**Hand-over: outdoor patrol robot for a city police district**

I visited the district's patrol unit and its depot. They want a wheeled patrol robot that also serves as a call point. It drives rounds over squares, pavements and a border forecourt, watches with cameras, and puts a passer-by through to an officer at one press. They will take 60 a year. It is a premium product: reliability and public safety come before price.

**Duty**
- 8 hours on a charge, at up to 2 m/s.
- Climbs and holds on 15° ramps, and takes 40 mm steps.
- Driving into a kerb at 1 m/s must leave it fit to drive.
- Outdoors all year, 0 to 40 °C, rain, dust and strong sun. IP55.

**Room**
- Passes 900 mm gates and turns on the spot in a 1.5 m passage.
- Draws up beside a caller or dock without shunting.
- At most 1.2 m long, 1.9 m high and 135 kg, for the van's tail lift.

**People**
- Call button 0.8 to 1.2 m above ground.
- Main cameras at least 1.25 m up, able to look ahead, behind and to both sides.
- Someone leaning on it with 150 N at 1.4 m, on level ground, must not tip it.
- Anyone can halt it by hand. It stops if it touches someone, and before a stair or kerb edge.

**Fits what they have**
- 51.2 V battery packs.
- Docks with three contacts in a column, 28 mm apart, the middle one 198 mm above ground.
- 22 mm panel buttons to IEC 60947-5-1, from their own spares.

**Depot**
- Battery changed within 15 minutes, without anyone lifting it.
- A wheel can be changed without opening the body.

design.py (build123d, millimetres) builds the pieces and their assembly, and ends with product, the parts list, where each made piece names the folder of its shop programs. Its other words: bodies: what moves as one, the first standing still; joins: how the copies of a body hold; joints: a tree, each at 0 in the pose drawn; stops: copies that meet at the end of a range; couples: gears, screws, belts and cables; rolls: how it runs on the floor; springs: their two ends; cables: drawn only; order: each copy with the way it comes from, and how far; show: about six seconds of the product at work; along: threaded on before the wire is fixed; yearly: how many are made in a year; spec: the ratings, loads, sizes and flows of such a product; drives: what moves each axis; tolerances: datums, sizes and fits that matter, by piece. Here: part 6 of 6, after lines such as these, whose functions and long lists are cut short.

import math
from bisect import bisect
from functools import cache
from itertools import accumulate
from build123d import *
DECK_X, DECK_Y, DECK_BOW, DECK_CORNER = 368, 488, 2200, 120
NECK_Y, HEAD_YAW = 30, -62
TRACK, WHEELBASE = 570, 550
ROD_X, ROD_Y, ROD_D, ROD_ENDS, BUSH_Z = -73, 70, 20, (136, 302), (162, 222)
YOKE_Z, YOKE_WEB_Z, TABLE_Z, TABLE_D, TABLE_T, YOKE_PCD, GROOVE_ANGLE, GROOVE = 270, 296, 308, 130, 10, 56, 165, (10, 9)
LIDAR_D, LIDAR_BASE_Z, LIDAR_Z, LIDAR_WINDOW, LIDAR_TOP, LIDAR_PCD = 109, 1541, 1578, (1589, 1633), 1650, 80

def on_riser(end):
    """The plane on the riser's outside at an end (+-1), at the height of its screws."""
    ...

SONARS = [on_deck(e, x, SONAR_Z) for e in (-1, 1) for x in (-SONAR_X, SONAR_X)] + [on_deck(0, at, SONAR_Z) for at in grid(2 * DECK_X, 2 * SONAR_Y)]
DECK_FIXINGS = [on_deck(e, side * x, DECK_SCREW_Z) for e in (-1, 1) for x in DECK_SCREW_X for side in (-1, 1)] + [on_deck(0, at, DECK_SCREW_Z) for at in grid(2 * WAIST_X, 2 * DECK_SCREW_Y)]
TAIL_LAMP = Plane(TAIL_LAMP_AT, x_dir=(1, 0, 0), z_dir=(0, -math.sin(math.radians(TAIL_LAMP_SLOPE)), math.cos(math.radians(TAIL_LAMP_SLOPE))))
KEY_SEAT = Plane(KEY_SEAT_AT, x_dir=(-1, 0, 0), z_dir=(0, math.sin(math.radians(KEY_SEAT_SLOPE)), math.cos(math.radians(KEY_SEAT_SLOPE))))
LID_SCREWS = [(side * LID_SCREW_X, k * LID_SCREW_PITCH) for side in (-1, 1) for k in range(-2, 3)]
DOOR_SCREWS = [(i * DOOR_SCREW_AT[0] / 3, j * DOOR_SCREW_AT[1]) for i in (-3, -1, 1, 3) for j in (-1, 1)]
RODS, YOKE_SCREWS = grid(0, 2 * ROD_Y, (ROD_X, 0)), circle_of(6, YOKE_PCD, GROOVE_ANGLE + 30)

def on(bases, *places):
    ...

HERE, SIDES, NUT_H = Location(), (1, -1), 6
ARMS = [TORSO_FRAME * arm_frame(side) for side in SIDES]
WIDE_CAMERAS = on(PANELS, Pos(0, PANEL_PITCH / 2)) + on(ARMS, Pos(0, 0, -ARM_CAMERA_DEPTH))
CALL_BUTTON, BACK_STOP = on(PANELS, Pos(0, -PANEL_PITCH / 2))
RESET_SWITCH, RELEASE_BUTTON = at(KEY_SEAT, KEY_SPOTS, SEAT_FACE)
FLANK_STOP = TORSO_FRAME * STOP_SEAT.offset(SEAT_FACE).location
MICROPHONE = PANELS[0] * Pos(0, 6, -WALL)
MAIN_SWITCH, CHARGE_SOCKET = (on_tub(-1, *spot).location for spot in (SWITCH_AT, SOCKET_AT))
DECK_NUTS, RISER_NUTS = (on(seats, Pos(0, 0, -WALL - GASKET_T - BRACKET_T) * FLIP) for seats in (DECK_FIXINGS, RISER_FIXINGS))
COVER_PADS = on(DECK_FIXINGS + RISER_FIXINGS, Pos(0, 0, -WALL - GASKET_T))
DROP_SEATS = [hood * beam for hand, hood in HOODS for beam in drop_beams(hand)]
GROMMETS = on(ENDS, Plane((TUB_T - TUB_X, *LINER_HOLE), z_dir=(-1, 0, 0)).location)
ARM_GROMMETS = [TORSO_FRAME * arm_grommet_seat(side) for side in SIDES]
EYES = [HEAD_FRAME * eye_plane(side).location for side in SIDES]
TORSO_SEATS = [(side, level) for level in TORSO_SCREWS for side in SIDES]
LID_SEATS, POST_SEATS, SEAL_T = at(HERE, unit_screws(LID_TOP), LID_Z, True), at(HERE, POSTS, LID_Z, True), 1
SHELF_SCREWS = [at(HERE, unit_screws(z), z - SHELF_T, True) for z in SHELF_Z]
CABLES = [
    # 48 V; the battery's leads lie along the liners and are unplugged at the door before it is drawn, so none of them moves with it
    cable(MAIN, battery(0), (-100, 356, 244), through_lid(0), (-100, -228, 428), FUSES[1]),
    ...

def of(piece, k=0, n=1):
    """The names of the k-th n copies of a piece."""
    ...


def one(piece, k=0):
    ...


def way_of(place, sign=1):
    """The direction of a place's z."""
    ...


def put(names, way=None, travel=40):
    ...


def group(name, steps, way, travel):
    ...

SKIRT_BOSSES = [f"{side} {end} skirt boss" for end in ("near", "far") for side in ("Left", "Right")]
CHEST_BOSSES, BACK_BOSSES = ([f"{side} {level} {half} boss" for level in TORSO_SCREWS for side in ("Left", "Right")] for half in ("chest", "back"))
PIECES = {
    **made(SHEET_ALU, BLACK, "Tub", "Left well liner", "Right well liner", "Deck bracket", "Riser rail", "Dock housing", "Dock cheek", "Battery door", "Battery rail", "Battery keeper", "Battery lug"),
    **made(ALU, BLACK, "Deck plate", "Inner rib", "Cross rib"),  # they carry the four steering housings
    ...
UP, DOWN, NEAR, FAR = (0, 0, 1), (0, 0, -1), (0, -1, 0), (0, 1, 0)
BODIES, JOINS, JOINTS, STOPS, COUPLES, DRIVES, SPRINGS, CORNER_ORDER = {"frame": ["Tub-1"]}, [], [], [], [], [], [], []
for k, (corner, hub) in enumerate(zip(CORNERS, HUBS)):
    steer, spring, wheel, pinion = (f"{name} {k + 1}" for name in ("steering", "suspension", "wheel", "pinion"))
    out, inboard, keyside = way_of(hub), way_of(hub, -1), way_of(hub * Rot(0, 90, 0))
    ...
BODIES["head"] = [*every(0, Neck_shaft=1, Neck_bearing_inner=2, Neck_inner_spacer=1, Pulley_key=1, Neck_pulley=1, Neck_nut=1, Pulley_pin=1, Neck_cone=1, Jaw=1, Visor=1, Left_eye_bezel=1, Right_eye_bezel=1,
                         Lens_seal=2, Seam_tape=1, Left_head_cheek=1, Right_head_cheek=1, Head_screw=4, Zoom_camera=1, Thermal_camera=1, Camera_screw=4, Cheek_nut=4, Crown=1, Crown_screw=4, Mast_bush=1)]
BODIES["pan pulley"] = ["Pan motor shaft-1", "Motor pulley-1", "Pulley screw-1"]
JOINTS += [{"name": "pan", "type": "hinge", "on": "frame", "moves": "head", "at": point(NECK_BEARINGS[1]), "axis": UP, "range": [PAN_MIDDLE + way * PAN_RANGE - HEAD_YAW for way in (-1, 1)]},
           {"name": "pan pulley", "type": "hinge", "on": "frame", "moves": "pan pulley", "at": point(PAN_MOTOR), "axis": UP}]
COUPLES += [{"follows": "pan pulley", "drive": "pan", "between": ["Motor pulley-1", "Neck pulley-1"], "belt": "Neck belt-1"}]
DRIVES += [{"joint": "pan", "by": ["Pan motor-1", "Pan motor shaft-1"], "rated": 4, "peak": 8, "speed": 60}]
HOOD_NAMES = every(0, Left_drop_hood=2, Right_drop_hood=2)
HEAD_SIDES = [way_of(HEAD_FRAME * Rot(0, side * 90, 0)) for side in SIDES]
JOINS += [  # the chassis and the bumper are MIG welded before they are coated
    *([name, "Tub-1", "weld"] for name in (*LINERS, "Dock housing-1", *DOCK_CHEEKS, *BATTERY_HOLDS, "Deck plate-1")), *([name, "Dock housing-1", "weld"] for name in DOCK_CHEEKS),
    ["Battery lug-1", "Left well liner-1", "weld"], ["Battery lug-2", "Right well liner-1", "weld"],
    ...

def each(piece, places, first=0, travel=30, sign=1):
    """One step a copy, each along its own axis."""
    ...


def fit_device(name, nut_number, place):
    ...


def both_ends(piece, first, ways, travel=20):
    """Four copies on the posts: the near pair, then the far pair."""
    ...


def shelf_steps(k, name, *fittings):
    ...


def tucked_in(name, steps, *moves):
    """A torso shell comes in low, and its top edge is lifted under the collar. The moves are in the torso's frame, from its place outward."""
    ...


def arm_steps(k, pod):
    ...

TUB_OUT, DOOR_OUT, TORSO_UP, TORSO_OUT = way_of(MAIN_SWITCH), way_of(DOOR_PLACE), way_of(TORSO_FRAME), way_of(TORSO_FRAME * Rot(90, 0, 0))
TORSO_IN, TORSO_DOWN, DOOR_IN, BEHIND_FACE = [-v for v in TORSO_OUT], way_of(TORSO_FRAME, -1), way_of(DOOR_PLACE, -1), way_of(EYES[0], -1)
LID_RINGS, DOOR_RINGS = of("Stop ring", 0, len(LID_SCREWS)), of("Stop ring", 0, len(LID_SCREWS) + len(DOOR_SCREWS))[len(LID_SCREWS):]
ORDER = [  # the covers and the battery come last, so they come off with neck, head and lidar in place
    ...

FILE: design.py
    *(step for k in range(2) for step in group(f"rail {k + 1}", [put(one("Riser rail", k)), put(of("Rail nut", k, 4), way_of(RISER_NUTS[4 * k]), 30)], UP, 40)),
    *each("Cover pad", COVER_PADS, 0, 10), put(of("Wall screw", 0, 4), TUB_OUT, 15),
    *each("Breather", GROMMETS[:1], 0, 10), *each("Grommet", GROMMETS[1:], 0, 10),
    {"put": ["Dock receiver-1"], "path": [[0, 4, 0], [0, 0, -20], [0, 200, 0], [0, 0, 120]]},
    {"group": "contacts", "steps": [put("Contact block-1"), put(of("Charging contact", 0, 3), NEAR, 15),
                                    *(put(of(name, 0, 3), FAR, 20) for name in ("Contact screw", "Terminal sleeve", "Ring lug", "Terminal washer", "Terminal screw"))]},
    {"put": ["@contacts"], "path": [[0, 22, 0], [0, 0, 14], [0, 70, 0], [0, 0, 40], [0, 130, 0], [0, 0, 150]]}, put(of("Dock screw", 0, 4), NEAR, 20),
    put(["Main switch-1", "Switch key-1"], TUB_OUT), {"put": ["Panel nut-10"], "path": [[-28 * v for v in TUB_OUT], [-60, 200, 0], [0, 0, 120]]},
    *fit_device("Charge socket-1", 10, CHARGE_SOCKET), put("Socket boot-1", way_of(CHARGE_SOCKET, -1), 25),
    put("Port gasket-1", TUB_OUT, 10), put("Service port-1", TUB_OUT, 25), put(of("Port screw", 0, 2), TUB_OUT, 15),
    *(step for k, hood in enumerate(HOOD_NAMES) for step in group(f"drop hood {k + 1}", [put(hood), *each("Drop sensor", DROP_SEATS[2 * k:2 * k + 2], 2 * k, 25, -1)], UP, 40)), put(of("Hood screw", 0, 8), UP, 20),
    put("Deck seal-1", DOWN, 20),
    *CORNER_ORDER,
    put(of("Clip spacer", 0, 4), UP, 20), put(of("Hub cable clip", 0, 4), UP, 20), put(of("Clip screw", 0, 4), UP, 20),
    put("Lid gasket-1", UP), put(LID_RINGS, UP, 10),
    *group("rack", [
        put("Lid-1"), put(of("Gusset nut", 0, 4), DOWN, 10), put(of("Board spacer", 0, 4), UP), put("Power board-1", UP), put(of("Board screw", 0, 4), UP, 15),
        put(of("Post", 0, 4), UP), put(of("Post seal", 0, 4), DOWN, 10), put(of("Post screw", 0, 4), DOWN),
        put(of("Slot nut", 0, 20), UP, 780), put(of("Gusset", 0, 4), UP), *both_ends("Long slot screw", 0, (NEAR, FAR)), put(of("Gusset screw", 0, 4), UP, 20),
        put(["Supply gland-1", *of("Gland", 0, 3), "Edge socket-1", *of("Wheel driver", 0, 2), *of("Contactor", 0, 2), "Pre-charge resistor-1", "Fuse block-1"], UP, 800),
        put(of("Unit seal", 0, len(LID_SEATS)), DOWN, 10), put(of("Lid unit screw", 0, len(LID_SEATS)), DOWN, 20),
        *shelf_steps(0, "Lower shelf", put(["Converter 24 V-1", "Converter 12 V-1", "Converter 5 V-1", "Safety relay-1"], UP), put(of("Lower shelf screw", 0, len(SHELF_SCREWS[0])), DOWN)),
        *shelf_steps(1, "Middle shelf", put(of("Board standoff", 0, 4), DOWN), put(["Computer-1", "Control board-1", *of("Fan", 0, 2)], UP), put(of("Board screw", 1, 4), UP, 15),
                     put(of("Middle shelf screw", 0, len(SHELF_SCREWS[1]) + 4), DOWN)),
        *shelf_steps(2, "Upper shelf", put(of("Shelf nut", 0, 2), DOWN, 10), put(of("Clip spacer", 2, 2), UP, 20), put(of("Head cable clip", 0, 2), UP, 20), put(of("Clip screw", 2, 2), UP, 20),
                     put("Mast flange-1", UP), put("Mast-1", UP), put("Mast screw-1", (1, 0, 0), 12),
                     put(["Network switch-1", "Router-1", "Intercom-1", "Inertial unit-1"], UP), put(of("Upper shelf screw", 0, len(SHELF_SCREWS[2]) + 3), DOWN),
                     put(of("Speaker", 0, 2), DOWN), put(of("Speaker screw", 0, 4), UP, 20))], UP, 250),
    put([one("Lid screw", k) for k, (_, y) in enumerate(LID_SCREWS) if y], UP, 20),
    *({"put": [one("Lid screw", k)], "path": [[0, 0, 20], [2 * x, 0, 0]]} for k, (x, y) in enumerate(LID_SCREWS) if not y),
    *group("neck", [
        put("Neck plate-1"), put("Pan stop screw-1", DOWN, 20), put("Pan stop nut-1", UP, 20), put("Neck housing-1", UP, 20), put(of("Neck screw", 0, 4), DOWN, 20),
        put(["Neck bearing inner-1", "Neck bearing outer-1"], UP, 80), put("Neck outer spacer-1", UP, 70), put("Neck inner spacer-1", UP, 70), put(["Neck bearing inner-2", "Neck bearing outer-2"], UP, 30),
        put("Collar seat-1", UP, 20), put(of("Seat screw", 0, 4), UP, 80), put("Neck shaft-1", UP, 200),
        {"put": ["Pulley key-1"], "path": [[4.5 * v for v in HEAD_SIDES[0]], [0, 0, -50]]},
        *group("pulley", [put("Neck pulley-1"), put("Pulley pin-1", UP, 25)], DOWN, 50), put("Neck nut-1", DOWN, 20),
        put(["Pan motor-1", "Pan motor shaft-1"], UP, 45), put(of("Pan motor screw", 0, 4), DOWN),
        *group("belt", [put("Motor pulley-1"), {"put": ["Neck belt-1"], "path": [[0, -60, 0], [0, 0, -30]]}], DOWN, 40),  # a new belt goes on under the mast's foot, with the mast lifted
        put("Pulley screw-1", NEAR, 15)], UP, 520),
    put(of("Post screw", 1, 4), UP, 30),
    {"group": "collar", "steps": [put("Collar-1"), put("Collar seal-1", TORSO_DOWN, 20)]},
    {"put": ["@collar"], "path": [[12 * v for v in TORSO_UP], [0, 0, 420]]}, put(of("Collar screw", 0, 4), TORSO_UP, 20),
    *group("neck lip", [put("Neck lip-1"), put("Neck seal-1", UP, 15)], UP, 360), put("Neck cone-1", UP, 340),
    *group("face", [put("Jaw-1"), *group("visor", [put("Visor-1"), put(["Left eye bezel-1", "Right eye bezel-1"], BEHIND_FACE, 70), put(of("Lens seal", 0, 2), BEHIND_FACE, 20)], UP, 100),
                    put("Seam tape-1", way_of(EYES[0]), 30)], UP, 320),
    *(step for k, (cheek, camera) in enumerate((("Left head cheek", "Zoom camera-1"), ("Right head cheek", "Thermal camera-1"))) for step in (
        {"group": cheek.lower(), "steps": [put(one(cheek)), put(of("Cheek nut", 1 - k, 2), DOWN, 10), put(camera, HEAD_SIDES[k], 30), put(of("Camera screw", k, 2), HEAD_SIDES[1 - k], 15)]},
        {"put": ["@" + cheek.lower()], "path": [[0, 0, 1], [5 * v for v in BEHIND_FACE], [0, 0, 300]]})),
    put(of("Head screw", 0, 4), UP, 300),
    *group("crown", [put("Crown-1"), put("Mast bush-1", UP, 20)], UP, 180), put(of("Crown screw", 0, 4), UP, 20),
    *group("lidar", [put("Lidar base-1"), put("Mast flange-2", DOWN), put(of("Base screw", 0, 3), UP, 20), put(["Lidar-1", "Lidar window-1"], UP, 20), put(of("Lidar screw", 0, 3), DOWN, 50),
                     put("Lidar sleeve-1", NEAR, 50), put("Lidar cover-1", NEAR, 25)], UP, 40),  # the leads are threaded through the sleeve and down the mast as it comes down, and are sealed in the sleeve with silicone
    put("Mast screw-2", FAR, 60),
    *group("deck", [put("Bumper deck-1"), *each("Sonar", on(SONARS)), put("Riser seal-1", UP, 10)], UP, 1400), *each("Deck screw", on(DECK_FIXINGS)),
    *group("riser", [put("Riser-1"), put("Skirt floor-1", UP, 20), put("Floor seal-1", UP, 10), put(of("Air filter", 0, 2), DOWN, 15)], UP, 1300),
    *(put(of("Riser screw", k, 4), way_of(on_riser(end).location), 20) for k, end in enumerate((-1, 1))),
    put("Near skirt rail-1", NEAR), put("Far skirt rail-1", FAR), *both_ends("Long slot screw", 4, (NEAR, FAR)),
    *group("skirt", [put("Skirt-1"), put("Waist band-1", DOWN, 300), put([one(name) for name in SKIRT_BOSSES], DOWN, 160), put("Tail lamp rim-1", way_of(TAIL_LAMP.location), 20),
                     *group("tail lamp", [put("Tail lamp lens-1"), put("LED bar-3", way_of(TAIL_LAMP.location, -1), 15)], way_of(TAIL_LAMP.location), 30),
                     put("Key seat-1", way_of(KEY_SEAT.location), 20), *fit_device("Reset switch-1", 7, RESET_SWITCH), *fit_device("Release button-1", 8, RELEASE_BUTTON)], UP, 1250),
    *both_ends("Skirt screw", 0, (NEAR, FAR), 220),
    *tucked_in("back", [put("Back shell-1"), *(put(one(name), (-side, 0, 0), 40) for name, (side, _) in zip(BACK_BOSSES, TORSO_SEATS)), put(of("Boss insert", 0, 4), NEAR, 15),
                        *group("back panel", [put("Back panel-1"), *fit_device("Wide camera-2", 1, WIDE_CAMERAS[1]), *fit_device("Stop button-1", 5, BACK_STOP)], TORSO_OUT, 90),
                        *(step for k, name in enumerate(("Left arm mount", "Right arm mount"))
                          for step in group(name.lower(), [put(one(name)), *fit_device(one("Wide camera", k + 2), k + 2, WIDE_CAMERAS[k + 2])], way_of(ARMS[k]), 30)),
                        put("Left arm post-1", way_of(ARMS[0]), 30), put("Right arm post-1", way_of(ARMS[1]), 30), put("Back light strip-1", TORSO_UP, 20),
                        put("Back waist filter-1", TORSO_DOWN, 15), *each("Arm grommet", ARM_GROMMETS, 0, 10)], (0, 3.5, -4.4), (0, 400, 0)),
    *tucked_in("chest", [put("Chest shell-1"), *(put(one(name), (-side, 0, 0), 40) for name, (side, _) in zip(CHEST_BOSSES, TORSO_SEATS)),
                         *group("call panel", [put("Call panel-1"), *fit_device("Wide camera-1", 0, WIDE_CAMERAS[0]), *fit_device("Call button-1", 4, CALL_BUTTON),
                                               put("Microphone-1", way_of(MICROPHONE, -1), 30)], TORSO_IN, 60),
                         *(step for name, side in zip(("Left", "Right"), SIDES) for step in (put(f"{name} vent baffle-1", (-side, 1, 0), 30), put(f"{name} vent filter-1", (-side, 1, 4), 25),
                                                                                         put(f"{name} torso tape-1", (-side, 0, 0), 10))),
                         put("Stop seat-1", way_of(FLANK_STOP), 20), *fit_device("Stop button-2", 6, FLANK_STOP),
                         put("Chest light strip-1", TORSO_UP, 20), put("Chest waist filter-1", TORSO_DOWN, 15)], (0, 0, -4.4), (0, -400, 0)),
    put(of("Torso screw", 0, 4), NEAR, 150), *arm_steps(0, "Left arm"), *arm_steps(1, "Right arm"),
    put("Battery-1", FAR, 900), put(of("Battery screw", 0, 2), FAR, 200),  # slid off a trolley onto its rails, with the robot on its wheels; then it is plugged in
    *group("door", [put("Battery door-1"), put(of("Bumper nut", 0, 4), DOOR_IN, 20), put("Door gasket-1", DOOR_IN, 20), put(DOOR_RINGS, DOOR_IN, 10),
                    *group("bumper", [put("Bumper bar-1"), put(of("Bumper arm", 0, 2), NEAR, 20), put(of("Bumper foot", 0, 2), NEAR, 20), put("Tube plug-1", (1, 0, 0), 20), put("Tube plug-2", (-1, 0, 0), 20),
                                      put("Safety edge-1", FAR, 30)], DOOR_OUT, 40),
                    put(of("Bumper screw", 0, 4), DOOR_OUT, 20), put("Cable bush-1", DOOR_IN, 20)], DOOR_OUT, 80),
    put(of("Door screw", 0, len(DOOR_SCREWS)), DOOR_OUT, 20)]


def steered(*angles):
    return {f"steering {k + 1}": angle for k, angle in enumerate(angles)}


ON_THE_SPOT = round(math.degrees(math.atan2(WHEELBASE, TRACK)))
product = {
    "name": "Outdoor police patrol robot",
    "yearly": 60,
    "pieces": PIECES,
    "bodies": BODIES,
    "joins": JOINS,
    "joints": JOINTS,
    "stops": STOPS,
    "couples": COUPLES,
    "drives": DRIVES,
    "springs": SPRINGS,
    "tolerances": {"Yoke": {"features": [{"at": [*rod, (YOKE_Z + ROD_ENDS[1]) / 2], "size": "JS7"} for rod in RODS]},  # the seats are drawn in the middle of R7
                   "Guide rod": {"features": [{"at": [ROD_D / 2, 0, YOKE_Z - ROD_ENDS[0]], "size": "h6"}]}},
    "rolls": {"along": [0, 1, 0], "wheels": [[f"wheel {k + 1}", one("Tyre", k)] for k in range(4)]},
    # 48 V, battery (51.2 V 45 Ah, BMS, 50 A fuse; woken by the key switch; charged with 15 A by dock or socket, whose contacts it leaves dead) > fuse block:
    #   bank A > three converters, 10 A each; bank A > two contactors in series, 100 A > bank B > two wheel drivers, 25 A each, and four steering servos, 10 A each
    #   the first contactor closes first, and charges the drives through 47 ohm across the second (1.2 A at most), which closes a second later
    #   each wheel driver (2 x 15 A) > two hub cables of 12 cores: motor (3; 5 A, 12 A peak), brake (2; 24 V 0.75 A for half a second, then held at 17 V, 9 W), 5 V (2), encoder (2) and Hall sensors (3)
    #   the Hall sensors give the rotor's angle from switch-on, so torque is there before a brake opens; they are the second channel of safe speed, and a dead supply gives a state that cannot occur
    #   each steering servo (3 A, 8 A peak) has its driver and encoder built in, and CAN from the nearest wheel driver
    # 24 V 15 A, converter > computer 2 A; PoE switch 1.2 A > six cameras; safety relay with both contactor coils, 0.6 A; and through the relay's contacts
    #   the pan motor with built-in driver and encoder (1.3 A, 3 A peak) and the four brakes (3 A to open, 1.5 A held), whose supply only passes through the wheel drivers: no rolling motor can feed it
    # Stop circuit. Into the safety relay: the stop buttons on back and flank, the call button's NC contacts, safety edge, the control board's ground pulses, reset switch, release button,
    #   and the mirror contacts of both contactors. Out of it: both coils, the pan motor's supply, and one lead to each wheel driver with the brakes' supply and two channels each of safe torque off and safe speed and direction
    #   every stop cuts the brakes' supply first, so the brakes close; the wheel drivers see that and slow their wheels to zero, and the relay cuts their torque 0.2 s later
    #   a stop button also cuts the pan motor at once, and the contactors with the torque; only the reset key starts it again, and not with a welded contactor
    #   the edge cuts brake supply, then torque; at rest the relay then allows 0.1 m/s, backwards only, until the edge is free
    #   the call button cuts brake supply, then torque too, so whoever stands at the chest can halt it; it stays halted until the operator has answered
    #   each drop sensor has its own cable and timer input, pulled low, and pulses its range 250 times a second: ground is a pulse of the right width, and no pulse is a drop.
    #   The control board pulses the relay only while all eight answer and those that look along the way see ground. When that ends the relay brakes; it may then creep off any other way
    #   the release button, while it is held and the drives are off, feeds the brakes, so the robot can be pushed; the BMS keeps a tenth of the charge back for that
    #   2 m/s is for the leading end with a free path, on slopes to 5 degrees; on steeper ones it makes 1 m/s; backwards, sideways and within 1.2 m of what lidar or sonars see, 0.2 m/s, or 0.15 m/s on slopes beyond 5 degrees
    # 12 V 10 A, converter > power board, a 2 A fuse an outlet > lidar 0.8 A, router 0.4 A, intercom 1 A (> speakers, microphone, call button);
    #   and through its transistors > two fans 0.3 A, two light strips 0.7 A each, arm and shoulder lamps 1 A, tail lamp 0.25 A
    # 5 V 5 A, converter > control board, 0.7 A behind a 1.1 A fuse > eight sonars (RS-485 chain), eight drop sensors, the dock receiver and the safety relay's state (inputs)
    # Energy, with every load on: 24 V 127 W, 12 V 62 W and 5 V 3.5 W take 214 W through the converters; rolling 30 W, idling drivers and servos 10 W. Nine tenths of 2304 Wh last 8.1 h at 255 W
    # CAN, control board > wheel drivers, pan motor, battery, computer. Ethernet, switch > computer, router, intercom, cameras, lidar. USB, computer > inertial unit; after too hard a blow the computer halts the robot until it has been inspected
    "cables": CABLES,
    "order": ORDER,
    "show": [{"move": {"roll": 700, "pan": -180 - HEAD_YAW}, "seconds": 1.6},
             {"move": {**steered(ON_THE_SPOT, -ON_THE_SPOT, -ON_THE_SPOT, ON_THE_SPOT), "pan": -200}, "seconds": 1.3},
             {"move": {**steered(-90, -90, -90, -90), "pan": -HEAD_YAW}, "seconds": 1.4},
             {"light": True, "seconds": 0.5},
             {"move": steered(0, 0, 0, 0), "seconds": 0.7},
             {"move": {"roll": 0, "pan": 0}, "seconds": 1.4}],
    "spec": {"size": [2 * DECK_X, None, LIDAR_TOP], "grams": 121000, "volts": 51.2, "watts": 255, "run_hours": 8,
             "ip": 55},  # tub, wheels, deck, neck and the 48 V units are sealed; the body has lapped seams, its air passes filters, and its boards are lacquered
}
